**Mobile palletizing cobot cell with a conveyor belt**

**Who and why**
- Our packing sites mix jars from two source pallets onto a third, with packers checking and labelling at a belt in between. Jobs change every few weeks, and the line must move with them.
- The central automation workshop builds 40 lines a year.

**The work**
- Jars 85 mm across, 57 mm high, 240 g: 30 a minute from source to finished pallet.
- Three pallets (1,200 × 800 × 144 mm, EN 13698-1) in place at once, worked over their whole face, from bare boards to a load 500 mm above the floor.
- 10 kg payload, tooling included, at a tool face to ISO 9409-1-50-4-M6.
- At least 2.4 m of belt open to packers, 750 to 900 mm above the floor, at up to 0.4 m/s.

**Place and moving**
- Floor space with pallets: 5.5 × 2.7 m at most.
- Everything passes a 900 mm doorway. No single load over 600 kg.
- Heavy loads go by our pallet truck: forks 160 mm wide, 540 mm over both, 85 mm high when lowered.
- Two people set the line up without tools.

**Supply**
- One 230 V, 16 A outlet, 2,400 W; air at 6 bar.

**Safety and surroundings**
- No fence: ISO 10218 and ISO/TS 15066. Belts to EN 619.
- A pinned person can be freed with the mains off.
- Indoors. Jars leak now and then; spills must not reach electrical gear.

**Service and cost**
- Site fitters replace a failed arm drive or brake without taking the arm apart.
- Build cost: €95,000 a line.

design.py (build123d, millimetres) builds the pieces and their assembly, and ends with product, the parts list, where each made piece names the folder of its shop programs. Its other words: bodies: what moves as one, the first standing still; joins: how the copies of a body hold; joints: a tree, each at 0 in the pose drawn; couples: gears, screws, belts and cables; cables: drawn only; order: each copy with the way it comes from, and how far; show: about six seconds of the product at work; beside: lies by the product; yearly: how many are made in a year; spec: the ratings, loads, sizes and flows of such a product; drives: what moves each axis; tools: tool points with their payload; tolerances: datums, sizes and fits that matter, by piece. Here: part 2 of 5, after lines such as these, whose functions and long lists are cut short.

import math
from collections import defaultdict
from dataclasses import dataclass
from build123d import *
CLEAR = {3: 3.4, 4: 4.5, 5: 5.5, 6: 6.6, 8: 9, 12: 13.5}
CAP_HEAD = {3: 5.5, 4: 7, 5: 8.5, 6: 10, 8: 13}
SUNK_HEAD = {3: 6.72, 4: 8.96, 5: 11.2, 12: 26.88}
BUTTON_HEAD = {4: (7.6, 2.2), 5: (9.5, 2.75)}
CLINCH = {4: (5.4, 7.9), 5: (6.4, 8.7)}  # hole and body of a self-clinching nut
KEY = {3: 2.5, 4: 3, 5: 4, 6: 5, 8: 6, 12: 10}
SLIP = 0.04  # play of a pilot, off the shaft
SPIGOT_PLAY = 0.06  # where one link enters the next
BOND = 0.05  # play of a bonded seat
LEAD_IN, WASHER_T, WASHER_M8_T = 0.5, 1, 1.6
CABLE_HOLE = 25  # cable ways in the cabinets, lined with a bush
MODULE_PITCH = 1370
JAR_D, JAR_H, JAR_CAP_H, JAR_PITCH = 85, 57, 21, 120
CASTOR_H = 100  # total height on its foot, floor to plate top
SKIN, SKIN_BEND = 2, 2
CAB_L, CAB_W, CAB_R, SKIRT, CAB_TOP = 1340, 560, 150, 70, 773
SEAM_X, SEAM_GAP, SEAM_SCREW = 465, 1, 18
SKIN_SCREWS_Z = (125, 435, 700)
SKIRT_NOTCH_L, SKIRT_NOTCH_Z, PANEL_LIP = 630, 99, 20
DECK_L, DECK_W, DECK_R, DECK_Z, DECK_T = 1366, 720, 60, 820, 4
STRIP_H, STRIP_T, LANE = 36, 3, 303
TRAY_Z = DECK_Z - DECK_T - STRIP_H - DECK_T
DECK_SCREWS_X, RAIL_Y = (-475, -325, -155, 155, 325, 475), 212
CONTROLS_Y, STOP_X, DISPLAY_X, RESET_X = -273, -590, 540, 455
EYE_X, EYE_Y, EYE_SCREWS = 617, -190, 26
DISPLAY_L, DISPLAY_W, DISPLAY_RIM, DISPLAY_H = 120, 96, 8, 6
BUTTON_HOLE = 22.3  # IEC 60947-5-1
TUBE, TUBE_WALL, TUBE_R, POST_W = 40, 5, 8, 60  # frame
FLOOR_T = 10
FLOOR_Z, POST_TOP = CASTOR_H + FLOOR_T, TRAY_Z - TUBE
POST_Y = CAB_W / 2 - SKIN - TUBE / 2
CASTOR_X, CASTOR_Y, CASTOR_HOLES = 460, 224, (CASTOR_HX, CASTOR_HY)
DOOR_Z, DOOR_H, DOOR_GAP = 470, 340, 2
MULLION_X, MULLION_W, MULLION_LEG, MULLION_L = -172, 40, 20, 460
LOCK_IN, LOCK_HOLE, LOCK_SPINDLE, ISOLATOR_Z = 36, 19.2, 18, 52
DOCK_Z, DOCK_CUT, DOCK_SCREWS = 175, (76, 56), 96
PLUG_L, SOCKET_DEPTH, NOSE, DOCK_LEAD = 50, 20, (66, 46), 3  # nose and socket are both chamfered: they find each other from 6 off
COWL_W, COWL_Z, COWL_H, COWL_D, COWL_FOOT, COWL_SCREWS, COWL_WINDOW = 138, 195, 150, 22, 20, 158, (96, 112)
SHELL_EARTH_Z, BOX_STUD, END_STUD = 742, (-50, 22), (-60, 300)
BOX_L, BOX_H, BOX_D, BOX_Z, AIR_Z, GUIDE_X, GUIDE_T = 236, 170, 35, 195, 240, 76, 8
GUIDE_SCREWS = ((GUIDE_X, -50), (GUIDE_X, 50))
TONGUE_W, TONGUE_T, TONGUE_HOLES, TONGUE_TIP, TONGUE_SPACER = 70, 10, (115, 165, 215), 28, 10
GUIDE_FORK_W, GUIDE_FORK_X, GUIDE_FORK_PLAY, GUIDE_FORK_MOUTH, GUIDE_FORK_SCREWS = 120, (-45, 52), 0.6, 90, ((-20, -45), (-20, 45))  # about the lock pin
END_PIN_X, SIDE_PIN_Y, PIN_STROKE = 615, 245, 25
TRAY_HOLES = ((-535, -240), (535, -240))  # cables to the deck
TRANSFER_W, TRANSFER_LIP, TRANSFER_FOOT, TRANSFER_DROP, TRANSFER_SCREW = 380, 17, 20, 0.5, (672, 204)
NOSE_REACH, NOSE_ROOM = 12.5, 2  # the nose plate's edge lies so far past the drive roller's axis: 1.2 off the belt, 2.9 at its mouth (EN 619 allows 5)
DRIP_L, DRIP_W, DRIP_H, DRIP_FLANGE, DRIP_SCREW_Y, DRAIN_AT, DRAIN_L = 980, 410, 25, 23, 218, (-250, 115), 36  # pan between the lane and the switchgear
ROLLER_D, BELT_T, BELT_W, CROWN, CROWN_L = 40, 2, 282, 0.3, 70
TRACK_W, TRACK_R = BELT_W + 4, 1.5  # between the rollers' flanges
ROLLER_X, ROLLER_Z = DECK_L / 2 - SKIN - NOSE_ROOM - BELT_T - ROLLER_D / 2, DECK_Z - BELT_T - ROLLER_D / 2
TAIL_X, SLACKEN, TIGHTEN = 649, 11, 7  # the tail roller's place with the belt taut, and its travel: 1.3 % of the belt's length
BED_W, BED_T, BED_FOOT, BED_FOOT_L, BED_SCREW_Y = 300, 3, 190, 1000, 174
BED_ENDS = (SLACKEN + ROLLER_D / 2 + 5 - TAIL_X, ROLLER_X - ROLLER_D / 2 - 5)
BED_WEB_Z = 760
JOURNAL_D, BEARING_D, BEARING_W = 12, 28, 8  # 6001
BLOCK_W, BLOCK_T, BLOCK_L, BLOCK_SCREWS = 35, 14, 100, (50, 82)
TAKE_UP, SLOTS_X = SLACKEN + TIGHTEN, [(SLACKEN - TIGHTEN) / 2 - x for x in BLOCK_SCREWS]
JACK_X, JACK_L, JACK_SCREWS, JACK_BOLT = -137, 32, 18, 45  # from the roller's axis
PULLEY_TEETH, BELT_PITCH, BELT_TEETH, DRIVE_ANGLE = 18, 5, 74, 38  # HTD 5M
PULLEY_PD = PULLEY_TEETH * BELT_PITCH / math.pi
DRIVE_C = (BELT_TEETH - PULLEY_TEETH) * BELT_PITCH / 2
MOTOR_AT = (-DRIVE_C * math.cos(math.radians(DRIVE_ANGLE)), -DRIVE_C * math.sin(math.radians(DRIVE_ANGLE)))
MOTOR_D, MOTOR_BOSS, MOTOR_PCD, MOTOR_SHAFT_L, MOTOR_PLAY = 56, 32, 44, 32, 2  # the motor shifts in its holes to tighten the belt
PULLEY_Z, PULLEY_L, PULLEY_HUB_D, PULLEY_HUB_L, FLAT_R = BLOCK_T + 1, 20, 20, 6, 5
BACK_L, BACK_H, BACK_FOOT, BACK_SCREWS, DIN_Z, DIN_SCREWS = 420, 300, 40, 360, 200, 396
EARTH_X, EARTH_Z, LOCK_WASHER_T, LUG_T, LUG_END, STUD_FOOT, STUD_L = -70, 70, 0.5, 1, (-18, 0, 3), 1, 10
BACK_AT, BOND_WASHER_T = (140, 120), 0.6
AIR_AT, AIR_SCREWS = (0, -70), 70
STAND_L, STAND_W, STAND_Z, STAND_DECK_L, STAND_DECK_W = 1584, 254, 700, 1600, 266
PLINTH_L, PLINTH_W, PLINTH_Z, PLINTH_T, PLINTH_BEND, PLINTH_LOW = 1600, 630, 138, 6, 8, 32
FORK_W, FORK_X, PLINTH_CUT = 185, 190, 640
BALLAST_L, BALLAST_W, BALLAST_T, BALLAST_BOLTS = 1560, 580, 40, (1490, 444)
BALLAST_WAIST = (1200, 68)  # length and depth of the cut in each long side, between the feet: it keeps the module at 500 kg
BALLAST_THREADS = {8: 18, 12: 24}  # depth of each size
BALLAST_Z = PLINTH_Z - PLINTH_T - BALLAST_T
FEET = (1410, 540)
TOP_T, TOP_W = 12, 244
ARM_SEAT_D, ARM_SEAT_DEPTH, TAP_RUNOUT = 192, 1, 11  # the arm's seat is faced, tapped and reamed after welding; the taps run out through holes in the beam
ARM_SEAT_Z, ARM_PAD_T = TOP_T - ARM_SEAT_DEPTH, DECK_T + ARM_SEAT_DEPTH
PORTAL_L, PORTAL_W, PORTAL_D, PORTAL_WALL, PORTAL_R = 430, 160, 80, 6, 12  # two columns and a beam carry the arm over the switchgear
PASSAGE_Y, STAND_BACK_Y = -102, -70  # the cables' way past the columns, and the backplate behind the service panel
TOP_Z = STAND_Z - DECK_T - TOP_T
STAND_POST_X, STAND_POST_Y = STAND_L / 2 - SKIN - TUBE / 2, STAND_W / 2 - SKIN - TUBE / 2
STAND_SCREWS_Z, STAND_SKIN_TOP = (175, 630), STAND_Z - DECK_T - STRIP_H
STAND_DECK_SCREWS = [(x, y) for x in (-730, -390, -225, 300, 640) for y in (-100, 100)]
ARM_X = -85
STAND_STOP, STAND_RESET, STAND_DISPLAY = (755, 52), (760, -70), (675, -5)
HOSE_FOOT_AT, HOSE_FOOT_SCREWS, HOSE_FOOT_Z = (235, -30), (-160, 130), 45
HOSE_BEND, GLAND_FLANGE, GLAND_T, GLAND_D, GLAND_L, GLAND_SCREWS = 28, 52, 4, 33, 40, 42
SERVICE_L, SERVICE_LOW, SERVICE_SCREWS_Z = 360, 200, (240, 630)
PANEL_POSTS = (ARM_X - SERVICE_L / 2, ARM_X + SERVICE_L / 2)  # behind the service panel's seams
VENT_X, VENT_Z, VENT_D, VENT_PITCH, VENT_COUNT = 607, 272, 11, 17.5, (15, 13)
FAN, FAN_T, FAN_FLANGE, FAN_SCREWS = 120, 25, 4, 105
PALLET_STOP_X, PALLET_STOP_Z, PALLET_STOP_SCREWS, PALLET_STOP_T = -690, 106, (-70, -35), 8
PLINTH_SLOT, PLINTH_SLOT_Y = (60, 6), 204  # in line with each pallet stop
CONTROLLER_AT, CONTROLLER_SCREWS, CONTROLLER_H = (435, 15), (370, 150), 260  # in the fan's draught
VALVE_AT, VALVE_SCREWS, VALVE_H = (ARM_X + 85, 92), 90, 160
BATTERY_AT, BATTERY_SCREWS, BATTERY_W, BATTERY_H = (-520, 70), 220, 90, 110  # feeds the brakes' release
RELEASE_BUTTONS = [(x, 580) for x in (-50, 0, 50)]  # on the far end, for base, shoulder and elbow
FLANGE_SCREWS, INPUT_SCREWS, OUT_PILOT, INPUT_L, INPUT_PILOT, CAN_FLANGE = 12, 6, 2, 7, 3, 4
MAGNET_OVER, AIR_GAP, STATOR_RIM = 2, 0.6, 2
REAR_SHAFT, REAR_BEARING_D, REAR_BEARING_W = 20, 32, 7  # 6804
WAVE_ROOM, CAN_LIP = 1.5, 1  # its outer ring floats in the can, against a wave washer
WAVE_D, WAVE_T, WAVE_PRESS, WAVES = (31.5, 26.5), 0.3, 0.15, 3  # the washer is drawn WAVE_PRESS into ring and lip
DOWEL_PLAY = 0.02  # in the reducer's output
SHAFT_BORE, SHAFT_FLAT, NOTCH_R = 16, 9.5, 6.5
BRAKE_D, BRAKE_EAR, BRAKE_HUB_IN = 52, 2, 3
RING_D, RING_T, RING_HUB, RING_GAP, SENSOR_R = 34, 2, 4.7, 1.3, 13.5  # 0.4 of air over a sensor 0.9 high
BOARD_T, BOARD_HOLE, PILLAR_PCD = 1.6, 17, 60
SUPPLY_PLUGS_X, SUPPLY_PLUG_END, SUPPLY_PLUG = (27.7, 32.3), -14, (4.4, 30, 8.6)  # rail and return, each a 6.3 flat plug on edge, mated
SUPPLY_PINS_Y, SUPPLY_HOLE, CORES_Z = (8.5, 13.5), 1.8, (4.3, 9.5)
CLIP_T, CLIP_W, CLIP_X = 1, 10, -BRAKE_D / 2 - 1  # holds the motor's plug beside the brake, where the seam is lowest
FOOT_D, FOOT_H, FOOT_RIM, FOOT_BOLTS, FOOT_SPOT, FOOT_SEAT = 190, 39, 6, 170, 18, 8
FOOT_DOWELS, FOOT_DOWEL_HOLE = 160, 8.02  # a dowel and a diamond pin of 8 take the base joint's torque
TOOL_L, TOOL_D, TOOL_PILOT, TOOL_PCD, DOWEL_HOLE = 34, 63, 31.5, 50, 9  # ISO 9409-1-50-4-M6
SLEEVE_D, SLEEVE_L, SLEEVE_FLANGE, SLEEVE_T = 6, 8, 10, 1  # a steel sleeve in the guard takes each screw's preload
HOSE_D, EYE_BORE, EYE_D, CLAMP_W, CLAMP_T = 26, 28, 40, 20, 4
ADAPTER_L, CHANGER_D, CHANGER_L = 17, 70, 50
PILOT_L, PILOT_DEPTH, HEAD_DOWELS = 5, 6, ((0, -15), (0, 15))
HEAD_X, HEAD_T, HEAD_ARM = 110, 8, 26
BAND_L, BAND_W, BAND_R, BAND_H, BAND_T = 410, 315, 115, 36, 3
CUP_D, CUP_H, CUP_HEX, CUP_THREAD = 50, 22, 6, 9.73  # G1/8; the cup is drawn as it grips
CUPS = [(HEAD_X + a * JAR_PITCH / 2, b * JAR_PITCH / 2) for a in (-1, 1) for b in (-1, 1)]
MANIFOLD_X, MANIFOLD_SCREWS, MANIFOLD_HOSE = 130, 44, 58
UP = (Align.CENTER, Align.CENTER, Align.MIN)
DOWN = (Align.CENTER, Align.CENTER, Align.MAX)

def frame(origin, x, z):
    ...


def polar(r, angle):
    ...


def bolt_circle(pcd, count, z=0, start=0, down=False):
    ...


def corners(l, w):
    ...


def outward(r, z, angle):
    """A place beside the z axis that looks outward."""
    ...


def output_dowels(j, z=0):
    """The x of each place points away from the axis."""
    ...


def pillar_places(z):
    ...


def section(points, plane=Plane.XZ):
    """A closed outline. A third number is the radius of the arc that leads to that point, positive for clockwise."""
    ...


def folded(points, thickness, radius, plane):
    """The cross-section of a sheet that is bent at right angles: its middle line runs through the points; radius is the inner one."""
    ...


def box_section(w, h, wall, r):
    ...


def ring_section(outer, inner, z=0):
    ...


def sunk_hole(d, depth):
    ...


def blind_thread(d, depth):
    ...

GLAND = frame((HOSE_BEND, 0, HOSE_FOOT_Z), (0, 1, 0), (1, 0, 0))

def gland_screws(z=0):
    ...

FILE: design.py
def make_hose_foot():
    """Carries the hose's gland on the deck, and leads its lines round a smooth bend down into the cabinet."""
    way = CABLE_HOLE / 2 + 1
    with BuildPart() as foot:
        with BuildSketch():
            with Locations((sum(HOSE_FOOT_SCREWS) / 2, 0)):
                RectangleRounded(320, 44, 8)
        extrude(amount=8)
        with BuildSketch():
            with Locations((-60, 0)):
                RectangleRounded(160, 44, 8)
        extrude(amount=24)
        with BuildSketch(Plane.YZ):
            with Locations((0, HOSE_FOOT_Z)):
                Circle(GLAND_FLANGE / 2)
                Rectangle(GLAND_FLANGE, HOSE_FOOT_Z, align=(Align.CENTER, Align.MAX))
        extrude(amount=HOSE_BEND, both=True)
        with BuildSketch(Plane.XY.offset(HOSE_FOOT_Z - HOSE_BEND)):
            Circle(way)
        revolve(axis=Axis((HOSE_BEND, 0, HOSE_FOOT_Z - HOSE_BEND), (0, 1, 0)), revolution_arc=90, mode=Mode.SUBTRACT)
        Hole(way, HOSE_FOOT_Z - HOSE_BEND)
        with Locations(GLAND), Locations(*gland_screws()):
            Hole(1.6, 15)
        with Locations((-84, 0, 0)):
            Box(96, 34, 19, align=UP, mode=Mode.SUBTRACT)
        with Locations(*((x, 0) for x in HOSE_FOOT_SCREWS)):
            Hole(CLEAR[5] / 2, 9)
    return foot.part


def make_hose_gland():
    """The hose ends on its shoulder; a locking ring in its mouth catches in the corrugations."""
    with BuildPart() as gland:
        r, bore, way = GLAND_D / 2, HOSE_D / 2, HOSE_D / 2 - 2
        revolve(section([(way, 0), (GLAND_FLANGE / 2, 0), (GLAND_FLANGE / 2, GLAND_T), (r, GLAND_T), (r, GLAND_L - 1), (r - 1, GLAND_L), (bore, GLAND_L), (bore, GLAND_T), (way, GLAND_T)]))
        with Locations(*gland_screws()):
            Hole(CLEAR[4] / 2, GLAND_T + 1)
    return gland.part


# ================================================================ head and driver board
def make_head_plate():
    with BuildPart() as plate:
        with BuildSketch():
            Circle(CHANGER_D / 2)
            tip = HEAD_X + BAND_L / 2 - BAND_T  # the spine tapers from the changer to the band
            Polygon((0, -CHANGER_D / 2), (tip, -HEAD_ARM / 2), (tip, HEAD_ARM / 2), (0, CHANGER_D / 2), align=None)
            with Locations((HEAD_X, 0)):
                Rectangle(BAND_L - 2 * BAND_T, HEAD_ARM)
                Rectangle(HEAD_ARM, BAND_W - 2 * BAND_T)
                with Locations((-JAR_PITCH / 2, 0), (JAR_PITCH / 2, 0)):
                    SlotCenterToCenter(JAR_PITCH, HEAD_ARM, rotation=90)
            with Locations(*CUPS):
                Circle(5.1, mode=Mode.SUBTRACT)
            with PolarLocations(TOOL_PCD / 2, 4):
                Circle(CLEAR[6] / 2, mode=Mode.SUBTRACT)
            with Locations(*HEAD_DOWELS):
                Circle(2.5, mode=Mode.SUBTRACT)
            with Locations((MANIFOLD_X, 0)), GridLocations(MANIFOLD_SCREWS, 0, 2, 1):
                Circle(CLEAR[5] / 2, mode=Mode.SUBTRACT)
        extrude(amount=-HEAD_T)
    return plate.part


def make_guard_band():
    x, y = (BAND_L - BAND_T) / 2, (BAND_W - BAND_T) / 2
    with BuildPart() as band:  # rolled from one strip, butt welded at the rear
        path = [(-x, 25), (-x, y), (x, y), (x, -y), (-x, -y), (-x, 24.7)]
        extrude(folded(path, BAND_T, BAND_R - BAND_T, Plane.XY), BAND_H / 2, both=True)
    return band.part


def make_board(size):
    with BuildPart() as board:
        extrude(ring_section(size.d, BOARD_HOLE), BOARD_T)
        with Locations(*pillar_places(0)):
            Hole(1.6)
        with Locations((0, size.leads_y)), GridLocations(size.plug_pitch, 0, 3, 1):
            Hole(size.lead_hole / 2)
        with Locations(*((a * x, y) for a in (-1, 1) for x in SUPPLY_PLUGS_X for y in SUPPLY_PINS_Y)):
            Hole(SUPPLY_HOLE / 2)
    return board.part


# ================================================================ arm: bought parts, in the joint's coordinates
def make_reducer_housing(j):
    with BuildPart() as case:
        front, out, shaft = j.plate + OUT_PILOT + 1, j.out_d / 2 + 0.4, j.shaft_d / 2 + 0.4
        body, rim, end = (j.body_d - SLIP) / 2, (j.flange_d - SLIP) / 2, j.seat + j.body_l
        revolve(section([(out, front), (body, front), (body, j.seat - j.flange_t), (rim, j.seat - j.flange_t), (rim, j.seat), (body, j.seat),
                         (body, end - 0.8), (body - 0.8, end), (shaft, end), (shaft, j.seat - 2), (out, j.seat - 2)]))
        with Locations(*bolt_circle(j.flange_pcd, FLANGE_SCREWS, j.seat, 15)):
            Hole(CLEAR[j.screw] / 2, j.flange_t + 1)
    return case.part


def make_reducer_output(j):
    count, thread, length = j.out_screws
    with BuildPart() as disc:
        extrude(ring_section(j.out_d - SLIP, j.shaft_d + 0.8, j.plate), j.out_l - 2.3)
        with Locations(*bolt_circle(j.out_pcd, count, j.plate)):
            Hole(thread / 2, length - j.plate + 1.5)
        if j.out_dowel:
            with Locations(*output_dowels(j, j.plate)):
                Hole((j.out_dowel[0] + DOWEL_PLAY) / 2, j.out_dowel[1] - j.plate + 1)
    return disc.part


def make_reducer_input(j):
    with BuildPart() as shaft:
        extrude(ring_section(j.shaft_d, j.bore, j.plate + 1), j.input_end - j.plate - 1)
        extrude(ring_section(j.in_d - SLIP, j.bore, j.input_end), 0.4 - INPUT_L)
        with Locations(*bolt_circle(j.in_pcd, INPUT_SCREWS, j.input_end)):
            Hole(j.in_screw[0] / 2, 6)
    return shaft.part


def make_stator(j):
    with BuildPart() as stator:
        extrude(ring_section(j.stator_d, j.gap_d, j.stack_z), j.stack)
        with BuildPart() as coils:
            extrude(ring_section(j.stator_d - 2 * STATOR_RIM - 0.4, j.gap_d + 2.6, j.stack_z - j.winding), j.stack + 2 * j.winding)
            chamfer(coils.edges().filter_by(GeomType.CIRCLE), 1.5)
    return stator.part


def make_rotor(j):
    with BuildPart() as rotor:
        extrude(ring_section(j.gap_d - 2 * AIR_GAP, j.rotor_bore, j.input_end), j.stack + 2 * MAGNET_OVER)
    return rotor.part


def make_brake_body(j):
    with BuildPart() as brake:
        extrude(ring_section(BRAKE_D, REAR_SHAFT + 7), j.brake_l)
        with BuildSketch():
            with PolarLocations(PILLAR_PCD / 2 - 4, 4, 45):
                SlotCenterToCenter(8, 8)
        extrude(amount=BRAKE_EAR)
        with Locations(*pillar_places(0)):
            Hole(1.6, BRAKE_EAR + 1)
        with Locations((0, 0, 2)):  # room of the friction disc
            Cylinder(BRAKE_D / 2 - 3, 3.4, align=UP, mode=Mode.SUBTRACT)
    return brake.part


def make_brake_disc(j):
    """Its hub slips on the shaft's flat, and lies between the bearing and the encoder ring."""
    with BuildPart() as disc:
        extrude(ring_section(REAR_SHAFT + 3, REAR_SHAFT), j.bearing_z + REAR_BEARING_W - j.can_end)
        with BuildSketch():
            Circle(REAR_SHAFT / 2 + 3)
            Circle(REAR_SHAFT / 2, mode=Mode.SUBTRACT)
        extrude(amount=j.brake_l - BRAKE_HUB_IN)
        extrude(ring_section(BRAKE_D - 7, REAR_SHAFT, 2.2), 3)
        with Locations((SHAFT_FLAT + SLIP, 0, LEAD_IN)):
            Box(1, 8, j.brake_l - BRAKE_HUB_IN - LEAD_IN, align=(Align.MIN, Align.CENTER, Align.MIN))
    return disc.part


def make_rotor_bearing(outer):
    """The balls hold the floating outer ring against its wave washer. They are drawn as one bead on that ring, in the inner one's race"""
    inner, ball, race, shield = 23.8, 3.5, 0.25, 28
    with BuildPart() as ring:
        extrude(ring_section(REAR_BEARING_D, inner + 0.2) if outer else ring_section(inner, REAR_SHAFT), REAR_BEARING_W)
        if outer:
            with Locations((0, 0, 0), (0, 0, REAR_BEARING_W)):
                Cylinder(shield / 2, 0.6, mode=Mode.SUBTRACT)
        with Locations((0, 0, REAR_BEARING_W / 2)):
            Torus((inner + ball) / 2 - race, ball / 2 - SLIP * outer, mode=Mode.ADD if outer else Mode.SUBTRACT)
    return ring.part


def make_wave_washer():
    rise = (WAVE_ROOM + 2 * WAVE_PRESS - WAVE_T) / 2
    with BuildPart() as washer:
        rims = [Edge.make_spline([(*polar(d / 2, a), rise - WAVE_PRESS + polar(rise, WAVES * a)[0]) for a in range(0, 360, 15)], periodic=True) for d in WAVE_D]
        extrude(Face.make_surface_from_curves(*rims), WAVE_T, (0, 0, 1))
    return washer.part


def make_upright_plug(socket, plug):
    with BuildPart() as pair:
        Box(*socket, align=UP)
        Box(*plug, align=UP)
    return pair.part


def make_plug_clip(size):
    """Its two jaws grip the flanks of the motor's plug, which lifts out by hand."""
    wide, _, high = size.plug_size
    with BuildPart() as clip:
        Box(wide + 2 * CLIP_T, CLIP_W, high + CLIP_T, align=UP)
        with Locations((0, 0, CLIP_T)):
            Box(wide, CLIP_W, high, align=UP, mode=Mode.SUBTRACT)
    return clip.part


def make_guard_sleeve():
    """Its end bears on the housing at z = 0."""
    with BuildPart() as sleeve:
        extrude(ring_section(SLEEVE_D, CLEAR[4]), SLEEVE_L)
        extrude(ring_section(SLEEVE_FLANGE, CLEAR[4], SLEEVE_L), SLEEVE_T)
    return sleeve.part


def make_dust_seal(j):
    """Sits on the output flange; its lip is drawn as it is sold, larger than the housing's bore."""
    seat, bore = (j.socket - SPIGOT_PLAY) / 2, j.flange_d / 2
    with BuildPart() as seal:
        revolve(section([(seat, 0), (bore - 0.5, 0), (bore + 0.3, 1), (bore + 0.3, 1.6), (bore - 0.5, 4), (seat, 4)]))
    return seal.part


def ring_screw(flat):
    """The head of a ring's set screw, whose tip bears on the flat."""
    return outward(flat + 3, RING_T + RING_HUB / 2, 0)


def make_encoder_ring(bore, flat, hub_l):
    """Its two magnetic tracks look down from z = 0; a steel hub backs them and comes off with one set screw."""
    with BuildPart() as ring:
        extrude(ring_section(RING_D, bore), RING_T)
        extrude(ring_section(bore + 6, bore), RING_T + hub_l)
        with Locations(ring_screw(flat)):
            Hole(1.5, 4)
    return ring.part


def make_ring(outer, inner, width):
    with BuildPart() as ring:
        extrude(ring_section(outer, inner), width)
    return ring.part


def make_pillar(flats, length, d, stud):
    """Hexagon standoff on z = 0, its stud down."""
    with BuildPart() as pillar:
        with BuildSketch():
            RegularPolygon(flats / 2, 6, major_radius=False)
        extrude(amount=length)
        Cylinder(d / 2, stud, align=DOWN)
        with Locations((0, 0, length)):
            Hole(d / 2, 2.5 * d)
    return pillar.part


def make_tool_changer():
    with BuildPart() as changer:
        r = CHANGER_D / 2
        revolve(section([(8, 0), (r - 2, 0), (r, 2), (r, 16), (r - 3, 17), (r - 3, 21), (r, 22), (r, CHANGER_L - 2), (r - 2, CHANGER_L), (8, CHANGER_L)]))
        extrude(ring_section(TOOL_PILOT - SLIP, 16, CHANGER_L), PILOT_L)
        with Locations((TOOL_PCD / 2, 0, CHANGER_L)):
            Hole(3.01, DOWEL_HOLE)
        with Locations(*HEAD_DOWELS):
            Hole(2.51, DOWEL_HOLE)
        with Locations(*bolt_circle(TOOL_PCD, 4, 0, 45, down=True)):
            CounterBoreHole(CLEAR[6] / 2, 5.5, CHANGER_L - 8)
        with PolarLocations(TOOL_PCD / 2, 4):
            Hole(3, 14)
    return changer.part


def make_cup_fitting():
    with BuildPart() as fitting:
        with BuildSketch():
            RegularPolygon(8.5, 6, major_radius=False)
        extrude(amount=-CUP_HEX)
        Cylinder(CUP_THREAD / 2, HEAD_T + 7, align=UP)
        Cylinder(5.5, CUP_HEX + 6, align=DOWN)
        Hole(2.5)
    return fitting.part


def make_cup():
    r, top, low = CUP_D / 2, -CUP_HEX, -CUP_HEX - CUP_H
    with BuildPart() as cup:
        revolve(section([(5.5, top), (13, top), (14, top - 4), (r - 2, top - 8), (r - 2, top - 11), (17, top - 15), (r, low + 1), (r, low), (r - 2, low),
                         (13, top - 15), (r - 5, top - 9.5), (11, top - 6), (5.5, top - 6)]))
    return cup.part


def make_ejector():
    with BuildPart() as ejector:
        with BuildSketch():
            with Locations((8, 0)):
                RectangleRounded(44, 22, 4)
        extrude(amount=28)
        with Locations(frame((0, 0, 17), (0, 1, 0), (-1, 0, 0))):  # silencer
            Cylinder(8, 34, align=UP)
        Hole(CUP_THREAD / 2, 9)
        Hole(2.5, 17)
    return ejector.part


def make_manifold():
    with BuildPart() as block:
        with BuildSketch():
            RectangleRounded(MANIFOLD_SCREWS + 18, 34, 4)
        extrude(amount=MANIFOLD_HOSE)
        with Locations(frame((0, 0, MANIFOLD_HOSE), (0, 1, 0), (1, 0, 0))):
            Cylinder(EYE_D / 2, MANIFOLD_SCREWS + 24)
            Cylinder(EYE_BORE / 2, MANIFOLD_SCREWS, align=UP, mode=Mode.SUBTRACT)
        with GridLocations(MANIFOLD_SCREWS, 0, 2, 1):
            Hole(2.5, 12)
    return block.part


# ================================================================ belt module: frame
def on_side(x, y, z):
    """A place on a wall that looks toward -y."""
    return frame((x, y, z), (1, 0, 0), (0, -1, 0))


def on_end(x, y, z):
    """A place on a wall that looks toward +x."""
    return frame((x, y, z), (0, 1, 0), (1, 0, 0))


def castor_places():
    return [Pos(x, y, CASTOR_H) for x, y in corners(2 * CASTOR_X, 2 * CASTOR_Y)]


def tongue_screws():
    return [(END_PIN_X - MODULE_PITCH + hole, 0) for hole in TONGUE_HOLES[:2]]


def lock_places(z):
    """A lock pin for each socket: at the end, the rear and the front; x looks toward the neighbour."""
    return Pos(END_PIN_X, 0, z), *(Rot(0, 0, turn) * Pos(SIDE_PIN_Y, 0, z) for turn in (90, -90))


def fork_screws(place):
    return [tuple((place * Pos(x, y)).position)[:2] for x, y in GUIDE_FORK_SCREWS]


def back_screws(place):
    return [tuple((place * Pos(a * BACK_SCREWS / 2, BACK_FOOT / 2 + 2)).position)[:2] for a in (-1, 1)]


def air_screws():
    return [(AIR_AT[0] + a * AIR_SCREWS / 2, AIR_AT[1]) for a in (-1, 1)]


def make_floor_plate():
    with BuildPart() as plate:
        with BuildSketch():
            RectangleRounded(CAB_L - 2 * SKIN - 2, CAB_W - 2 * SKIN - 1, CAB_R - SKIN)
            with Locations((-250, 0)):
                RectangleRounded(260, 300, 30, mode=Mode.SUBTRACT)
        extrude(amount=FLOOR_T)
        with Locations(*corners(2 * CASTOR_X, 2 * CASTOR_Y)), Locations(*corners(*CASTOR_HOLES)):
            Hole(4)
        with Locations(*tongue_screws(), *(screw for place in lock_places(0) for screw in fork_screws(place))):
            Hole(4)
        with Locations(*lock_places(0)):
            Hole(8)
        with Locations(*back_screws(Pos(*BACK_AT)), *air_screws()):
            Hole(2.5)
    return plate.part


def seam_post(low, top, screws_z):
    """Stands behind a seam, and takes the screws of the sheets on both sides of it."""
    with BuildPart() as post:
        extrude(box_section(POST_W, TUBE, TUBE_WALL, TUBE_R), top - low)
        with Locations(*(on_side(a * SEAM_SCREW, -TUBE / 2, z - low) for a in (-1, 1) for z in screws_z)):
            Hole(2.5, TUBE_WALL + 1)
    return post.part


def make_post():
    return seam_post(FLOOR_Z, POST_TOP, SKIN_SCREWS_Z)


def make_rail(length, holes, under=()):
    with BuildPart() as rail:
        extrude(Plane.YZ * box_section(TUBE, TUBE, TUBE_WALL, TUBE_R), length / 2, both=True)
        with Locations(*((x, 0, TUBE / 2) for x in holes), *((x, 0, -TUBE / 2) for x in under)):
            Hole(2.5, TUBE_WALL + 1)
    return rail.part


def make_cross_rail():
    return make_rail(2 * POST_Y - TUBE, (-BED_SCREW_Y, BED_SCREW_Y), (-DRIP_SCREW_Y, DRIP_SCREW_Y))


def make_long_rail():
    return make_rail(BED_FOOT_L, DECK_SCREWS_X)


def make_drip_tray():
    """Hangs under the cross rails, its flanges at z = 0, and catches what runs off the belt and the bed."""
    x, y, top, low, gap = (DRIP_L - SKIN) / 2, (DRIP_W - SKIN) / 2, -SKIN / 2, SKIN / 2 - DRIP_H, SKIN + SKIN_BEND
    rim = DRIP_W / 2 + DRIP_FLANGE
    with BuildPart() as tray:  # its four corners are welded tight; they are drawn as bent
        extrude(folded([(-rim, top), (-y, top), (-y, low), (y, low), (y, top), (rim, top)], SKIN, SKIN_BEND, Plane.YZ), DRIP_L / 2 - gap, both=True)
        extrude(folded([(-x, top), (-x, low), (x, low), (x, top)], SKIN, SKIN_BEND, Plane.XZ), DRIP_W / 2 - gap, both=True)
        with Locations(*corners(2 * SEAM_X, 2 * DRIP_SCREW_Y)):
            Hole(CLEAR[5] / 2, SKIN + 1)
        with Locations(DRAIN_AT):
            Hole(BUTTON_HOLE / 2)
    return tray.part


def make_tongue():
    """Slides under the next module, whose lock pin drops into its eye at the origin."""
    with BuildPart() as tongue:
        with BuildSketch():
            with Locations((TONGUE_HOLES[-1] / 2, 0)):
                SlotOverall(TONGUE_HOLES[-1] + 2 * TONGUE_TIP, TONGUE_W)
            Circle(6, mode=Mode.SUBTRACT)
            with Locations(*((x, 0) for x in TONGUE_HOLES)):
                Circle(CLEAR[8] / 2, mode=Mode.SUBTRACT)
        extrude(amount=-TONGUE_T)
    return tongue.part


def make_tongue_fork():
    """Lies round a lock pin at the origin; its flared slot steers the neighbour's tongue home before the plug meets its socket."""
    (back, front), slot = GUIDE_FORK_X, (TONGUE_W + GUIDE_FORK_PLAY) / 2
    with BuildPart() as fork:
        with BuildSketch():
            with Locations((back, 0)):
                RectangleRounded(front - back, GUIDE_FORK_W, 6, align=(Align.MIN, Align.CENTER))
            with Locations((-TONGUE_TIP - GUIDE_FORK_PLAY / 2, 0)):
                SlotOverall(2 * GUIDE_FORK_W, 2 * slot, align=(Align.MIN, Align.CENTER), mode=Mode.SUBTRACT)
            Polygon((front / 2, -slot), (front, -GUIDE_FORK_MOUTH / 2), (front, GUIDE_FORK_MOUTH / 2), (front / 2, slot), align=None, mode=Mode.SUBTRACT)
            with Locations(*GUIDE_FORK_SCREWS):
                Circle(CLEAR[8] / 2, mode=Mode.SUBTRACT)
        extrude(amount=-TONGUE_T)
    return fork.part


# ================================================================ belt module: skin
def skin_screws(x):
    return [on_side(x, -CAB_W / 2, z) for z in SKIN_SCREWS_Z]


def make_side_panel(doors):
    y = SKIN / 2 - CAB_W / 2
    with BuildPart() as panel:
        extrude(folded([(y, SKIRT), (y, CAB_TOP - SKIN / 2), (y + PANEL_LIP, CAB_TOP - SKIN / 2)], SKIN, SKIN_BEND, Plane.YZ), SEAM_X - SEAM_GAP / 2, both=True)
        with BuildSketch(Plane.XZ.offset(CAB_W / 2)):
            with Locations((0, SKIRT)):
                RectangleRounded(SKIRT_NOTCH_L, 2 * (SKIRT_NOTCH_Z - SKIRT), 4)
            with Locations((0, BOX_Z)):  # cables to the dock box
                RectangleRounded(120, 120, 20)
            for x0, x1 in doors:
                with Locations(((x0 + x1) / 2, DOOR_Z)):
                    RectangleRounded(x1 - x0, DOOR_H, 5)
        extrude(amount=-SKIN, mode=Mode.SUBTRACT)
        with Locations(*skin_screws(SEAM_X - SEAM_SCREW), *skin_screws(SEAM_SCREW - SEAM_X)):
            Hole(CLEAR[5] / 2, SKIN + 1)
    return panel.part


def dock_cut(place):
    with BuildSketch(place) as cut:
        RectangleRounded(*DOCK_CUT, 6)
    return cut.sketch


def dock_screws(place):
    return [place * Pos(a * DOCK_SCREWS / 2, 0) for a in (-1, 1)]


def cowl_screws(z=0):
    """On the end wall, or z in front of it."""
    return [on_end(CAB_L / 2 + z, a * COWL_SCREWS / 2, DOCK_Z) for a in (-1, 1)]


def make_end_shell():
    x, y, start, dock = (CAB_L - SKIN) / 2, (CAB_W - SKIN) / 2, SEAM_X + SEAM_GAP / 2, on_end(CAB_L / 2, 0, DOCK_Z)
    with BuildPart() as shell:
        extrude(folded([(start, -y), (x, -y), (x, y), (start, y)], SKIN, CAB_R - SKIN, Plane.XY.offset(SKIRT)), CAB_TOP - SKIRT, (0, 0, 1))
        extrude(dock_cut(dock), SKIN, both=True, mode=Mode.SUBTRACT)
        with BuildSketch(on_end(CAB_L / 2, 0, SKIRT)):  # the tongue passes here
            RectangleRounded(TONGUE_W + 20, 2 * (CASTOR_H + 1 - SKIRT), 4)
        extrude(amount=SKIN, both=True, mode=Mode.SUBTRACT)
        with Locations(*dock_screws(dock), *cowl_screws()):
            Hole(CLINCH[4][0] / 2, SKIN + 1)
        with Locations(on_end(CAB_L / 2, 0, SHELL_EARTH_Z)):
            Hole(CLEAR[4] / 2, SKIN + 1)
        with Locations(*skin_screws(SEAM_X + SEAM_SCREW)):
            Hole(CLEAR[5] / 2, 2 * CAB_W)
    return shell.part


def make_plug_cowl():
    """A hat with a roof round the plug; its feet lie on z = 0, and y is up."""
    x, y, face, gap = (COWL_W - SKIN) / 2, (COWL_H - SKIN) / 2, COWL_D - SKIN / 2, SKIN + SKIN_BEND
    foot = COWL_W / 2 + COWL_FOOT
    with BuildPart() as cowl:
        hat = [(-foot, SKIN / 2), (-x, SKIN / 2), (-x, face), (x, face), (x, SKIN / 2), (foot, SKIN / 2)]
        extrude(folded(hat, SKIN, SKIN_BEND, Plane.XZ.offset(COWL_H / 2)), COWL_H - gap, (0, 1, 0))
        extrude(folded([(0, face), (y, face), (y, 1)], SKIN, SKIN_BEND, Plane.YZ), COWL_W / 2 - gap, both=True)
        with BuildSketch(Plane.XY.offset(COWL_D)):
            with Locations((0, 10 - COWL_H / 2)):
                RectangleRounded(*COWL_WINDOW, 6, align=(Align.CENTER, Align.MIN))
        extrude(amount=-SKIN, mode=Mode.SUBTRACT)
        with Locations(*((a * COWL_SCREWS / 2, DOCK_Z - COWL_Z) for a in (-1, 1))):
            Hole(CLEAR[4] / 2, SKIN + 1)
    return cowl.part


def make_door(opening, isolator=False):
    """About the middle of its face; z looks outward."""
    width = opening[1] - opening[0]
    with BuildPart() as door:
        with BuildSketch():
            RectangleRounded(width - 2 * DOOR_GAP, DOOR_H - 2 * DOOR_GAP, 4)
            with Locations((LOCK_IN - width / 2, 0)):
                Circle(LOCK_HOLE / 2, mode=Mode.SUBTRACT)
            if isolator:
                with Locations((0, ISOLATOR_Z)):
                    Circle(BUTTON_HOLE / 2, mode=Mode.SUBTRACT)
        extrude(amount=-SKIN)
    return door.part


def make_door_stop(opening):
    """A strip behind the panel, along the upper or the lower edge of the opening; it ends short of the hinge."""
    with BuildPart() as stop:
        with BuildSketch():
            RectangleRounded(opening[1] - opening[0] - 60, 30, 4)
        extrude(amount=-SKIN)
    return stop.part


def make_mullion():
    """An angle that stiffens the panel between the two doors."""
    x = (MULLION_W - SKIN) / 2
    with BuildPart() as angle:
        extrude(folded([(-MULLION_W / 2, SKIN / 2), (x, SKIN / 2), (x, MULLION_LEG)], SKIN, SKIN_BEND, Plane.XY), MULLION_L / 2, both=True)
    return angle.part


def make_dock_box():
    """A pan on the side panel; its face lies on z = 0 and looks along +z."""
    x, y, gap = (BOX_L - SKIN) / 2, (BOX_H - SKIN) / 2, SKIN + SKIN_BEND
    with BuildPart() as box:
        extrude(folded([(-x, -BOX_D), (-x, -SKIN / 2), (x, -SKIN / 2), (x, -BOX_D)], SKIN, SKIN_BEND, Plane.XZ), BOX_H / 2 - gap, both=True)
        extrude(folded([(-y, -BOX_D), (-y, -SKIN / 2), (y, -SKIN / 2), (y, -BOX_D)], SKIN, SKIN_BEND, Plane.YZ), BOX_L / 2 - gap, both=True)
        extrude(dock_cut(Pos(0, DOCK_Z - BOX_Z)), SKIN, both=True, mode=Mode.SUBTRACT)
        with Locations(*dock_screws(Pos(0, DOCK_Z - BOX_Z)), *dock_screws(Pos(0, AIR_Z - BOX_Z)), *GUIDE_SCREWS):
            Hole(CLINCH[4][0] / 2, SKIN + 1)
        with Locations((0, AIR_Z - BOX_Z)):
            Hole(12, SKIN + 1)
    return box.part


def make_dock_guide():
    with BuildPart() as guide:
        with BuildSketch():
            SlotOverall(140, 16, rotation=90)
            with GridLocations(0, 100, 1, 2):
                Circle(CLEAR[4] / 2, mode=Mode.SUBTRACT)
        extrude(amount=GUIDE_T)
    return guide.part


# ================================================================ belt module: deck, drawn for the front half
def deck_outline(inner, inset=0):
    x, y, r = DECK_L / 2 - inset, DECK_W / 2 - inset, DECK_R - inset
    return section([(-x, -inner), (-x, r - y), (r - x, -y, -r), (x - r, -y), (x, r - y, -r), (x, -inner)], Plane.XY)


def eye_screws(x):
    return [(x + a * EYE_SCREWS / 2, EYE_Y) for a in (-1, 1)]


def display_screws(place):
    return [place * Pos(x, y) for x, y in corners(DISPLAY_L - DISPLAY_RIM, DISPLAY_W - DISPLAY_RIM)]


def make_deck_plate():
    with BuildPart() as deck:
        with BuildSketch():
            add(deck_outline(LANE / 2))
            with Locations((STOP_X, CONTROLS_Y), (RESET_X, CONTROLS_Y)):
                Circle(BUTTON_HOLE / 2, mode=Mode.SUBTRACT)
            with Locations((DISPLAY_X, CONTROLS_Y)):
                RectangleRounded(DISPLAY_L - 2 * DISPLAY_RIM + 0.6, DISPLAY_W - 2 * DISPLAY_RIM + 0.6, 2, mode=Mode.SUBTRACT)
            with Locations((-EYE_X, EYE_Y), (EYE_X, EYE_Y)):
                Circle(3.5, mode=Mode.SUBTRACT)
        extrude(amount=-DECK_T)
        with Locations(*((x, -RAIL_Y) for x in DECK_SCREWS_X)):
            sunk_hole(5, DECK_T + 1)
        with Locations(*eye_screws(-EYE_X), *eye_screws(EYE_X)):
            Hole(1.5)
        with Locations(*display_screws(Pos(DISPLAY_X, CONTROLS_Y))):
            Hole(CLEAR[3] / 2)
    return deck.part


def make_deck_tray():
    with BuildPart() as tray:
        with BuildSketch():
            add(deck_outline(RAIL_Y - TUBE / 2))
            with Locations(*((x, -RAIL_Y) for x in DECK_SCREWS_X)):
                Circle(CLEAR[5] / 2, mode=Mode.SUBTRACT)
            with Locations(*TRAY_HOLES):
                Circle(CABLE_HOLE / 2, mode=Mode.SUBTRACT)
        extrude(amount=DECK_T, dir=(0, 0, 1))
        with Locations(*((a * TRANSFER_SCREW[0], -TRANSFER_SCREW[1]) for a in (-1, 1))):
            Hole(2)
    return tray.part


def transfer_screws(z):
    return [Pos(-TRANSFER_SCREW[0], a * TRANSFER_SCREW[1], z) * Rot(180, 0, 0) for a in (-1, 1)]

def make_transfer_plate():
    """Closes the lane's tail end, and takes the jars over from the nose plate of the module before."""
    face, low, top, gap = -(DECK_L + SKIN) / 2, TRAY_Z - SKIN / 2, DECK_Z - TRANSFER_DROP - SKIN / 2, SKIN + SKIN_BEND
    outer = face - SKIN / 2
    with BuildPart() as plate:
        extrude(folded([(outer + TRANSFER_FOOT, low), (face, low), (face, top - gap)], SKIN, SKIN_BEND, Plane.XZ), TRANSFER_W / 2, both=True)
        extrude(folded([(face, low + gap), (face, top), (outer + TRANSFER_LIP, top)], SKIN, SKIN_BEND, Plane.XZ), BED_W / 2, both=True)
        with BuildSketch(Plane.XY.offset(TRAY_Z)):  # ears under the trays
            with Locations((outer + TRANSFER_FOOT, 0)):
                RectangleRounded(TRANSFER_FOOT - gap - SKIN, 2 * TRANSFER_SCREW[1] + 18, 3, align=(Align.MAX, Align.CENTER))
        extrude(amount=-SKIN)
        with Locations(*transfer_screws(TRAY_Z)):
            Hole(CLEAR[4] / 2, SKIN + 1)
    return plate.part


def make_nose_plate():
    """Closes the lane's drive end and fills the nip. It belongs to its own belt's module, so docking and levelling don't change the gap."""
    face, low, top = (DECK_L - SKIN) / 2, TRAY_Z - SKIN / 2, DECK_Z - TRANSFER_DROP - SKIN / 2
    foot = DECK_L / 2 + SKIN - TRANSFER_FOOT
    with BuildPart() as plate:
        extrude(folded([(foot, low), (face, low), (face, top), (ROLLER_X + NOSE_REACH, top)], SKIN, SKIN_BEND, Plane.XZ), BED_W / 2, both=True)
        with BuildSketch(Plane.XY.offset(TRAY_Z)):  # ears under the trays
            with Locations((foot, 0)):
                RectangleRounded(2 * (TRANSFER_SCREW[0] - foot - 1), 2 * TRANSFER_SCREW[1] + 18, 3, align=(Align.MIN, Align.CENTER))
        extrude(amount=-SKIN)
        with Locations(Rot(0, 0, 180)), Locations(*transfer_screws(TRAY_Z)):
            Hole(CLEAR[4] / 2, SKIN + 1)
    return plate.part


def make_light_strip():
    x, y = (DECK_L - STRIP_T) / 2, (DECK_W - STRIP_T) / 2
    with BuildPart() as strip:
        extrude(folded([(-x, -LANE / 2), (-x, -y), (x, -y), (x, -LANE / 2)], STRIP_T, DECK_R - STRIP_T, Plane.XY), STRIP_H, (0, 0, 1))
    return strip.part


# ================================================================ conveyor
ROLLERS = (("drive", 1, ROLLER_X), ("tail", -1, -TAIL_X))  # its end of the bed, and its place


def block_place(end, x, side):
    """A bearing block's place on the bed's web: x looks away from the bed's middle, z outward."""
    return frame((x, side * BED_W / 2, ROLLER_Z), (end, 0, 0), (0, side, 0))


def jack_screws(z=0):
    return [Pos(JACK_X, a * JACK_SCREWS / 2, z) for a in (-1, 1)]


def web_nuts(end, side):
    """Every block but the motor's has a jack."""
    return [Pos(-x, 0) for x in BLOCK_SCREWS] + jack_screws() * ((end, side) != (1, -1))


def make_belt_bed():
    y, foot, top = (BED_W - BED_T) / 2, POST_TOP + BED_T / 2, DECK_Z - BELT_T - BED_T / 2
    with BuildPart() as bed:
        extrude(folded([(-BED_FOOT, foot), (-y, foot), (-y, top), (y, top), (y, foot), (BED_FOOT, foot)], BED_T, BED_T, Plane.YZ.offset(BED_ENDS[0])),
                BED_ENDS[1] - BED_ENDS[0], (1, 0, 0))
        with Locations(*((a * (BED_FOOT_L / 2 + 100), 0, BED_WEB_Z) for a in (-1, 1))):
            Box(200, DECK_W, 100, align=DOWN, mode=Mode.SUBTRACT)
        with Locations(*((x, y, POST_TOP) for x, y in corners(2 * SEAM_X, 2 * BED_SCREW_Y))):
            Hole(CLEAR[5] / 2, BED_T + 1)
        with Locations(*(block_place(end, x, side) * nut for _, end, x in ROLLERS for side in (-1, 1) for nut in web_nuts(end, side))):
            Hole(CLINCH[5][0] / 2, BED_T + 1)
    return bed.part


def roller_profile(drive):
    """Both ends taper: the crown keeps the running belt in the middle, clear of the flanges that hold it while it is slack."""
    r, journal, body, shoulder, flange = ROLLER_D / 2, (JOURNAL_D - SLIP) / 2, BED_W / 2 - BED_T - 1, BED_W / 2, TRACK_W / 2
    rim, low, foot = r + BELT_T, r - CROWN, flange - TRACK_R

    def end(way, length):
        z = shoulder + length
        return [(x, way * z) for x, z in ((rim, flange), (rim, body), (journal + 2, body), (journal + 2, shoulder), (journal, shoulder),
                                          (journal, z - LEAD_IN), (journal - LEAD_IN, z), (0, z))]

    track = [(low + TRACK_R, -flange), (low, -foot, TRACK_R), (r, CROWN_L - foot), (r, foot - CROWN_L), (low, foot), (low + TRACK_R, flange, TRACK_R)]
    return end(-1, BEARING_W + 1)[::-1] + track + end(1, PULLEY_Z + PULLEY_L if drive else BEARING_W + 1)


def make_roller(drive):
    with BuildPart() as roller:
        revolve(section(roller_profile(drive)))
        if drive:  # flat for the pulley's set screw
            with Locations((FLAT_R, 0, BED_W / 2 + BLOCK_T)):
                Box(JOURNAL_D, JOURNAL_D, 2 * PULLEY_L, align=(Align.MIN, Align.CENTER, Align.MIN), mode=Mode.SUBTRACT)
    return roller.part


def make_bearing_block(drive):
    """About the roller's axis, with the face toward the bed on z = 0. The drive's block also carries the motor."""
    with BuildPart() as block:
        with BuildSketch() as outline:
            SlotCenterPoint((-BLOCK_L / 2, 0), (0, 0), BLOCK_W)
            if drive:
                with Locations(MOTOR_AT):
                    Circle(MOTOR_D / 2 + 4)
                    Rectangle(MOTOR_D + 8, -MOTOR_AT[1], align=(Align.CENTER, Align.MIN))
                with Locations((MOTOR_AT[0], 0)):
                    RectangleRounded(MOTOR_D + 8, BLOCK_W, 10)
                fillet(outline.vertices().sort_by_distance((MOTOR_AT[0] + MOTOR_D / 2 + 4, -BLOCK_W / 2))[0], 10)
        extrude(amount=BLOCK_T)
        Hole((BEARING_D + BOND) / 2, BEARING_W)
        Hole(BEARING_D / 2 - 2)
        with BuildSketch():
            with Locations(*((-x if drive else slot, 0) for x, slot in zip(BLOCK_SCREWS, SLOTS_X))):
                Circle(CLEAR[5] / 2) if drive else SlotCenterToCenter(TAKE_UP, CLEAR[5])
        extrude(amount=BLOCK_T, mode=Mode.SUBTRACT)
        if drive:
            with Locations(MOTOR_AT):
                Hole((MOTOR_BOSS + MOTOR_PLAY) / 2)
                with PolarLocations(MOTOR_PCD / 2, 4, DRIVE_ANGLE):
                    Hole(CLEAR[6] / 2)
    return block.part


def make_jack_block():
    """In its bearing block's coordinates; its bolt pushes that block along the slots."""
    with BuildPart() as block:
        with Locations((JACK_X, 0)):
            Box(BLOCK_T, JACK_L, BLOCK_T, align=UP)
        with Locations(*jack_screws()):
            Hole(CLEAR[5] / 2)
        with Locations(on_end(JACK_X, 0, BLOCK_T / 2)):
            Hole(3)
    return block.part


def make_belt():
    with BuildPart() as belt:
        with BuildSketch(Plane.XZ):
            with Locations(((ROLLER_X - TAIL_X) / 2, 0)):
                SlotCenterToCenter(ROLLER_X + TAIL_X, ROLLER_D + 2 * BELT_T)
                SlotCenterToCenter(ROLLER_X + TAIL_X, ROLLER_D, mode=Mode.SUBTRACT)
        extrude(amount=BELT_W / 2, both=True)
    return belt.part


PULLEY_SCREW = on_end(PULLEY_HUB_D / 2, 0, PULLEY_HUB_L / 2)


def make_pulley():
    """The hub's end lies on z = 0; its set screw bears on the shaft's flat."""
    r, bore, hub, z = PULLEY_PD / 2 - 0.57, JOURNAL_D / 2, PULLEY_HUB_D / 2, PULLEY_HUB_L
    with BuildPart() as pulley:
        revolve(section([(bore, 0), (hub, 0), (hub, z), (r + 2, z), (r + 2, z + 1.5), (r, z + 1.5), (r, PULLEY_L - 1.5), (r + 2, PULLEY_L - 1.5), (r + 2, PULLEY_L), (bore, PULLEY_L)]))
        with BuildSketch(Plane.XY.offset(z + 1.5)):
            with PolarLocations(r - 0.6, PULLEY_TEETH):
                Circle(1.5)
        extrude(amount=PULLEY_L - z - 3, mode=Mode.SUBTRACT)
        with Locations(PULLEY_SCREW):
            Hole(2, 6)
    return pulley.part


def make_toothed_belt():
    with BuildPart() as belt:
        with BuildSketch():
            SlotCenterPoint((-DRIVE_C / 2, 0), (0, 0), PULLEY_PD + 2.3)
            SlotCenterPoint((-DRIVE_C / 2, 0), (0, 0), PULLEY_PD - 1.14, mode=Mode.SUBTRACT)
        extrude(amount=9)
    return belt.part


def make_gear_motor():
    with BuildPart() as motor:
        Cylinder(MOTOR_D / 2, 50, align=DOWN)
        Cylinder(MOTOR_D / 2 - 2, 142, align=DOWN)
        Cylinder(MOTOR_BOSS / 2, 4, align=UP)
        Hole(JOURNAL_D / 2 + 0.05, 20)
        with PolarLocations(MOTOR_PCD / 2, 4, DRIVE_ANGLE):
            Hole(2.5, 10)
    return motor.part


def make_motor_shaft():
    with BuildPart() as shaft:
        with Locations((0, 0, -19.8)):
            Cylinder((JOURNAL_D - SLIP) / 2, 19.8 + MOTOR_SHAFT_L, align=UP)
        with Locations((FLAT_R, 0, MOTOR_SHAFT_L)):
            Box(JOURNAL_D, JOURNAL_D, 25, align=(Align.MIN, Align.CENTER, Align.MAX), mode=Mode.SUBTRACT)
    return shaft.part


def make_backplate():
    """Stands on its foot at the origin and looks toward -y."""
    with BuildPart() as plate:
        extrude(folded([(BACK_FOOT, SKIN / 2), (SKIN / 2, SKIN / 2), (SKIN / 2, BACK_H)], SKIN, SKIN_BEND, Plane.YZ), BACK_L / 2, both=True)
        with Locations(*back_screws(Location())):
            Hole(CLEAR[5] / 2, SKIN + 1)
        with Locations(*(on_side(a * DIN_SCREWS / 2, 0, DIN_Z) for a in (-1, 1)), on_side(EARTH_X, 0, EARTH_Z)):
            Hole(CLINCH[4][0] / 2, SKIN + 1)
    return plate.part


# ================================================================ arm module
def pallet_stop_screws():
    return [on_side(PALLET_STOP_X + x, -PLINTH_W / 2, PALLET_STOP_Z) for x in PALLET_STOP_SCREWS]


STAND_BACK = Pos(ARM_X, STAND_BACK_Y, PLINTH_Z) * Rot(0, 0, 180)


def floor_screws():
    """What is screwed down inside the cabinet: backplate, controller, valve and battery."""
    controller = [(CONTROLLER_AT[0] + x, CONTROLLER_AT[1] + y) for x, y in corners(*CONTROLLER_SCREWS)]
    valve, battery = ([(x + a * apart / 2, y) for a in (-1, 1)] for (x, y), apart in ((VALVE_AT, VALVE_SCREWS), (BATTERY_AT, BATTERY_SCREWS)))
    return back_screws(STAND_BACK), controller, valve, battery


def make_plinth():
    x, y, top, gap = (PLINTH_L - PLINTH_T) / 2, (PLINTH_W - PLINTH_T) / 2, PLINTH_Z - PLINTH_T / 2, PLINTH_T + PLINTH_BEND
    with BuildPart() as plinth:
        extrude(folded([(-y, PLINTH_LOW), (-y, top), (y, top), (y, PLINTH_LOW)], PLINTH_T, PLINTH_BEND, Plane.YZ), PLINTH_L / 2 - gap, both=True)
        with BuildSketch(Plane.XZ):
            with Locations((-FORK_X, 0), (FORK_X, 0)):
                RectangleRounded(FORK_W, 2 * BALLAST_Z - 4, 5)
            with Locations((-PLINTH_CUT - 100, 0), (PLINTH_CUT + 100, 0)):
                RectangleRounded(200, 2 * BALLAST_Z - 4, 5)
        extrude(amount=PLINTH_W, both=True, mode=Mode.SUBTRACT)
        extrude(folded([(-x, BALLAST_Z), (-x, top), (x, top), (x, BALLAST_Z)], PLINTH_T, PLINTH_BEND, Plane.XZ), PLINTH_W / 2 - gap, both=True)
        with Locations(*((x, y, PLINTH_Z) for x, y in corners(*BALLAST_BOLTS))):
            Hole(CLEAR[8] / 2, PLINTH_T + 1)
        with Locations(*((x, y, PLINTH_Z) for group in floor_screws() for x, y in group)):
            Hole(2.5, PLINTH_T + 1)
        with Locations(*pallet_stop_screws()):
            Hole(2.5, PLINTH_W + 1)
        with BuildSketch(Plane.XY.offset(PLINTH_Z)):
            with Locations(*((PALLET_STOP_X, a * PLINTH_SLOT_Y) for a in (-1, 1))):
                SlotOverall(*PLINTH_SLOT, rotation=90)
        extrude(amount=-PLINTH_T, mode=Mode.SUBTRACT)
    return plinth.part


def stand_tongue_screws():
    eye = END_PIN_X - CAB_L / 2 + SOCKET_DEPTH - PLUG_L - STAND_L / 2
    return [(eye + hole, 0) for hole in TONGUE_HOLES[:2]]


def make_ballast():
    with BuildPart() as ballast:
        with BuildSketch():
            RectangleRounded(BALLAST_L, BALLAST_W, 15)
            with Locations((0, -BALLAST_W / 2), (0, BALLAST_W / 2)):
                RectangleRounded(BALLAST_WAIST[0], 2 * BALLAST_WAIST[1], 15, mode=Mode.SUBTRACT)
        extrude(amount=BALLAST_T)
        with Locations(*((x, y, BALLAST_T) for x, y in corners(*BALLAST_BOLTS))):
            blind_thread(8, BALLAST_THREADS[8])
        with Locations(*stand_tongue_screws()):
            blind_thread(8, BALLAST_THREADS[8])
        with Locations(*corners(*FEET)):
            blind_thread(12, BALLAST_THREADS[12])
    return ballast.part


def seam_screws(outside):
    """(x, z) of the screws on either side of the service panel's seams."""
    return [(x + math.copysign(SEAM_SCREW, x - ARM_X) * (1 if outside else -1), z) for x in PANEL_POSTS for z in SERVICE_SCREWS_Z]


def make_column():
    with BuildPart() as column:
        extrude(box_section(PORTAL_D, PORTAL_W, PORTAL_WALL, PORTAL_R), TOP_Z - PLINTH_Z)
        with Locations(on_side(0, -PORTAL_W / 2, TUBE)):  # vent
            Hole(3, PORTAL_WALL + 1)
    return column.part


def make_beam():
    with BuildPart() as beam:
        extrude(Plane.YZ * box_section(PORTAL_W, PORTAL_D, PORTAL_WALL, PORTAL_R), PORTAL_L / 2, both=True)
        Hole(CABLE_HOLE / 2)
        with Locations(*bolt_circle(FOOT_BOLTS, 4, PORTAL_D / 2, 45)):
            Hole(TAP_RUNOUT / 2, PORTAL_WALL + 1)
    return beam.part


def make_panel_post():
    return seam_post(PLINTH_Z, TOP_Z, SERVICE_SCREWS_Z)


def make_stand_post():
    with BuildPart() as post:
        extrude(box_section(TUBE, TUBE, TUBE_WALL, TUBE_R), TOP_Z - PLINTH_Z)
        with Locations(*(place for z in STAND_SCREWS_Z for place in (on_side(0, -TUBE / 2, z - PLINTH_Z), on_end(TUBE / 2, 0, z - PLINTH_Z)))):
            Hole(2.5, TUBE_WALL + 1)
    return post.part


def hose_foot_screws():
    return [(HOSE_FOOT_AT[0] + x, HOSE_FOOT_AT[1]) for x in HOSE_FOOT_SCREWS]


def foot_dowels(z):
    return [Pos(ARM_X, 0) * place for place in bolt_circle(FOOT_DOWELS, 2, z)]


def foot_bolts(z):
    return [Pos(ARM_X, 0) * place for place in bolt_circle(FOOT_BOLTS, 4, z, 45)]


def make_arm_plate():
    with BuildPart() as plate:
        with BuildSketch():
            RectangleRounded(STAND_L - 2 * SKIN, TOP_W, 5)
            with Locations((ARM_X, 0), HOSE_FOOT_AT, STAND_STOP):
                Circle(20, mode=Mode.SUBTRACT)
            with Locations(STAND_RESET):
                Circle(17, mode=Mode.SUBTRACT)
            with Locations(STAND_DISPLAY):
                RectangleRounded(DISPLAY_W + 4, DISPLAY_L + 4, 6, mode=Mode.SUBTRACT)
        extrude(amount=TOP_T)
        with Locations((ARM_X, 0, ARM_SEAT_Z)):
            Cylinder(ARM_SEAT_D / 2, ARM_SEAT_DEPTH, align=UP, mode=Mode.SUBTRACT)
        with Locations(*foot_bolts(ARM_SEAT_Z)):
            Hole(4)
        with Locations(*foot_dowels(TOP_T)):
            Hole(4, DOWEL_HOLE)
        with Locations(*STAND_DECK_SCREWS, *hose_foot_screws()):
            Hole(2.5)
    return plate.part


def make_arm_pad():
    """Lies in the deck, so that the foot's bolts clamp bare metal only."""
    with BuildPart() as pad:
        with BuildSketch():
            Circle(FOOT_D / 2)
            Circle(CABLE_HOLE / 2, mode=Mode.SUBTRACT)
            with Locations(*bolt_circle(FOOT_BOLTS, 4, 0, 45), *bolt_circle(FOOT_DOWELS, 2)):
                Circle(CLEAR[8] / 2, mode=Mode.SUBTRACT)
        extrude(amount=-ARM_PAD_T)
    return pad.part


def make_stand_deck():
    with BuildPart() as deck:
        with BuildSketch():
            RectangleRounded(STAND_DECK_L, STAND_DECK_W, 6)
            with Locations((ARM_X, 0)):
                Circle(FOOT_D / 2 + 1, mode=Mode.SUBTRACT)
            with Locations(HOSE_FOOT_AT):
                Circle(CABLE_HOLE / 2, mode=Mode.SUBTRACT)
            with Locations(STAND_STOP, STAND_RESET):
                Circle(BUTTON_HOLE / 2, mode=Mode.SUBTRACT)
            with Locations(STAND_DISPLAY):
                RectangleRounded(DISPLAY_W - 2 * DISPLAY_RIM + 0.6, DISPLAY_L - 2 * DISPLAY_RIM + 0.6, 2, mode=Mode.SUBTRACT)
            with Locations(*hose_foot_screws()):
                Circle(CLEAR[5] / 2, mode=Mode.SUBTRACT)
        extrude(amount=-DECK_T)
        with Locations(*STAND_DECK_SCREWS):
            sunk_hole(5, DECK_T + 1)
        with Locations(*display_screws(Pos(*STAND_DISPLAY) * Rot(0, 0, 90))):
            Hole(CLEAR[3] / 2)
    return deck.part


def side_screws(left):
    return [(x, z) for x in (-STAND_POST_X, STAND_POST_X) for z in STAND_SCREWS_Z] + seam_screws(outside=True) * left


def make_stand_side(service):
    """A long side, flat: x along the module, y up. The left one has a gap for the service panel; the right one carries the fan."""
    low = PLINTH_Z + 1
    with BuildPart() as side:
        with BuildSketch():
            with Locations((0, low)):
                Rectangle(STAND_L - 2 * SKIN, STAND_SKIN_TOP - low, align=(Align.CENTER, Align.MIN))
            with Locations(*side_screws(service)):
                Circle(CLEAR[5] / 2, mode=Mode.SUBTRACT)
            with Locations((VENT_X, VENT_Z)):
                with GridLocations(VENT_PITCH, VENT_PITCH, *VENT_COUNT):
                    Circle(VENT_D / 2, mode=Mode.SUBTRACT)
                if not service:  # the fan's screws take the place of four vents
                    with Locations(*corners(FAN_SCREWS, FAN_SCREWS)):
                        Circle(VENT_D / 2 + 1)
                        Circle(CLEAR[4] / 2, mode=Mode.SUBTRACT)
            if service:
                with Locations((ARM_X, SERVICE_LOW)):
                    RectangleRounded(SERVICE_L, STAND_Z, 4, align=(Align.CENTER, Align.MIN), mode=Mode.SUBTRACT)
        extrude(amount=SKIN)
    return side.part


def make_service_panel():
    with BuildPart() as panel:
        with BuildSketch():
            with Locations((ARM_X, SERVICE_LOW + 3)):
                RectangleRounded(SERVICE_L - 6, STAND_SKIN_TOP - SERVICE_LOW - 3, 3, align=(Align.CENTER, Align.MIN))
            with Locations((ARM_X, STAND_SKIN_TOP - 28)), GridLocations(20, 0, 15, 1):
                SlotOverall(36, 8, rotation=90, mode=Mode.SUBTRACT)
            with Locations(*seam_screws(outside=False)):
                Circle(CLEAR[5] / 2, mode=Mode.SUBTRACT)
        extrude(amount=SKIN)
    return panel.part


def make_stand_end(dock):
    low = PLINTH_Z + 1
    with BuildPart() as end:
        with BuildSketch():
            with Locations((0, low)):
                Rectangle(STAND_W, STAND_Z - DECK_T - 0.5 - low, align=(Align.CENTER, Align.MIN))
            with Locations(*((a * STAND_POST_Y, z) for a in (-1, 1) for z in STAND_SCREWS_Z)):
                Circle(CLEAR[5] / 2, mode=Mode.SUBTRACT)
        extrude(amount=-SKIN)
        if dock:
            extrude(dock_cut(Pos(0, DOCK_Z)), SKIN, both=True, mode=Mode.SUBTRACT)
            with Locations(*dock_screws(Pos(0, DOCK_Z))):
                Hole(CLINCH[4][0] / 2)
        else:
            with Locations(*RELEASE_BUTTONS):
                Hole(BUTTON_HOLE / 2)
    return end.part


def make_stand_strip():
    with BuildPart() as strip:
        with BuildSketch():
            Rectangle(STAND_DECK_L - 12, STRIP_H)
        extrude(amount=(STAND_DECK_W - STAND_W) / 2)
    return strip.part


def make_pallet_stop():
    """Its foot lies on the plinth's side at y = 0; the same piece is turned over for the other side."""
    t = PALLET_STOP_T
    with BuildPart() as stop:
        extrude(folded([(PALLET_STOP_SCREWS[0] - 15, -t / 2), (0, -t / 2), (0, -45)], t, 1.5 * t, Plane.XY), 30, both=True)
        with Locations(*(on_side(x, 0, 0) for x in PALLET_STOP_SCREWS)):
            Hole(CLEAR[5] / 2, t + 1)
    return stop.part


# ================================================================ bought parts of the cabinets
def make_cap_screw(d, length):
    with BuildPart() as screw:
        Cylinder(CAP_HEAD[d] / 2, d, align=UP)
        Cylinder(d / 2, length, align=DOWN)
        with BuildSketch(Plane.XY.offset(d)):
            RegularPolygon(KEY[d] / 2, 6, major_radius=False)
        extrude(amount=-d / 2, mode=Mode.SUBTRACT)
    return screw.part


def make_sunk_screw(d, length):
    r = SUNK_HEAD[d] / 2
    with BuildPart() as screw:
        revolve(section([(0, 0), (r, 0), (d / 2, d / 2 - r), (d / 2, -length), (0, -length)]))
        with BuildSketch():
            RegularPolygon(KEY[d] * 0.4, 6, major_radius=False)
        extrude(amount=-0.4 * d, mode=Mode.SUBTRACT)
    return screw.part


def make_button_screw(d, length):
    head, high = BUTTON_HEAD[d]
    with BuildPart() as screw:
        revolve(section([(0, high), (0.4 * d, high), (head / 2, 0.4, d), (head / 2, 0), (d / 2, 0), (d / 2, -length), (0, -length)]))
        with BuildSketch(Plane.XY.offset(high)):
            RegularPolygon(0.3 * d, 6, major_radius=False)
        extrude(amount=-0.3 * d, mode=Mode.SUBTRACT)
    return screw.part
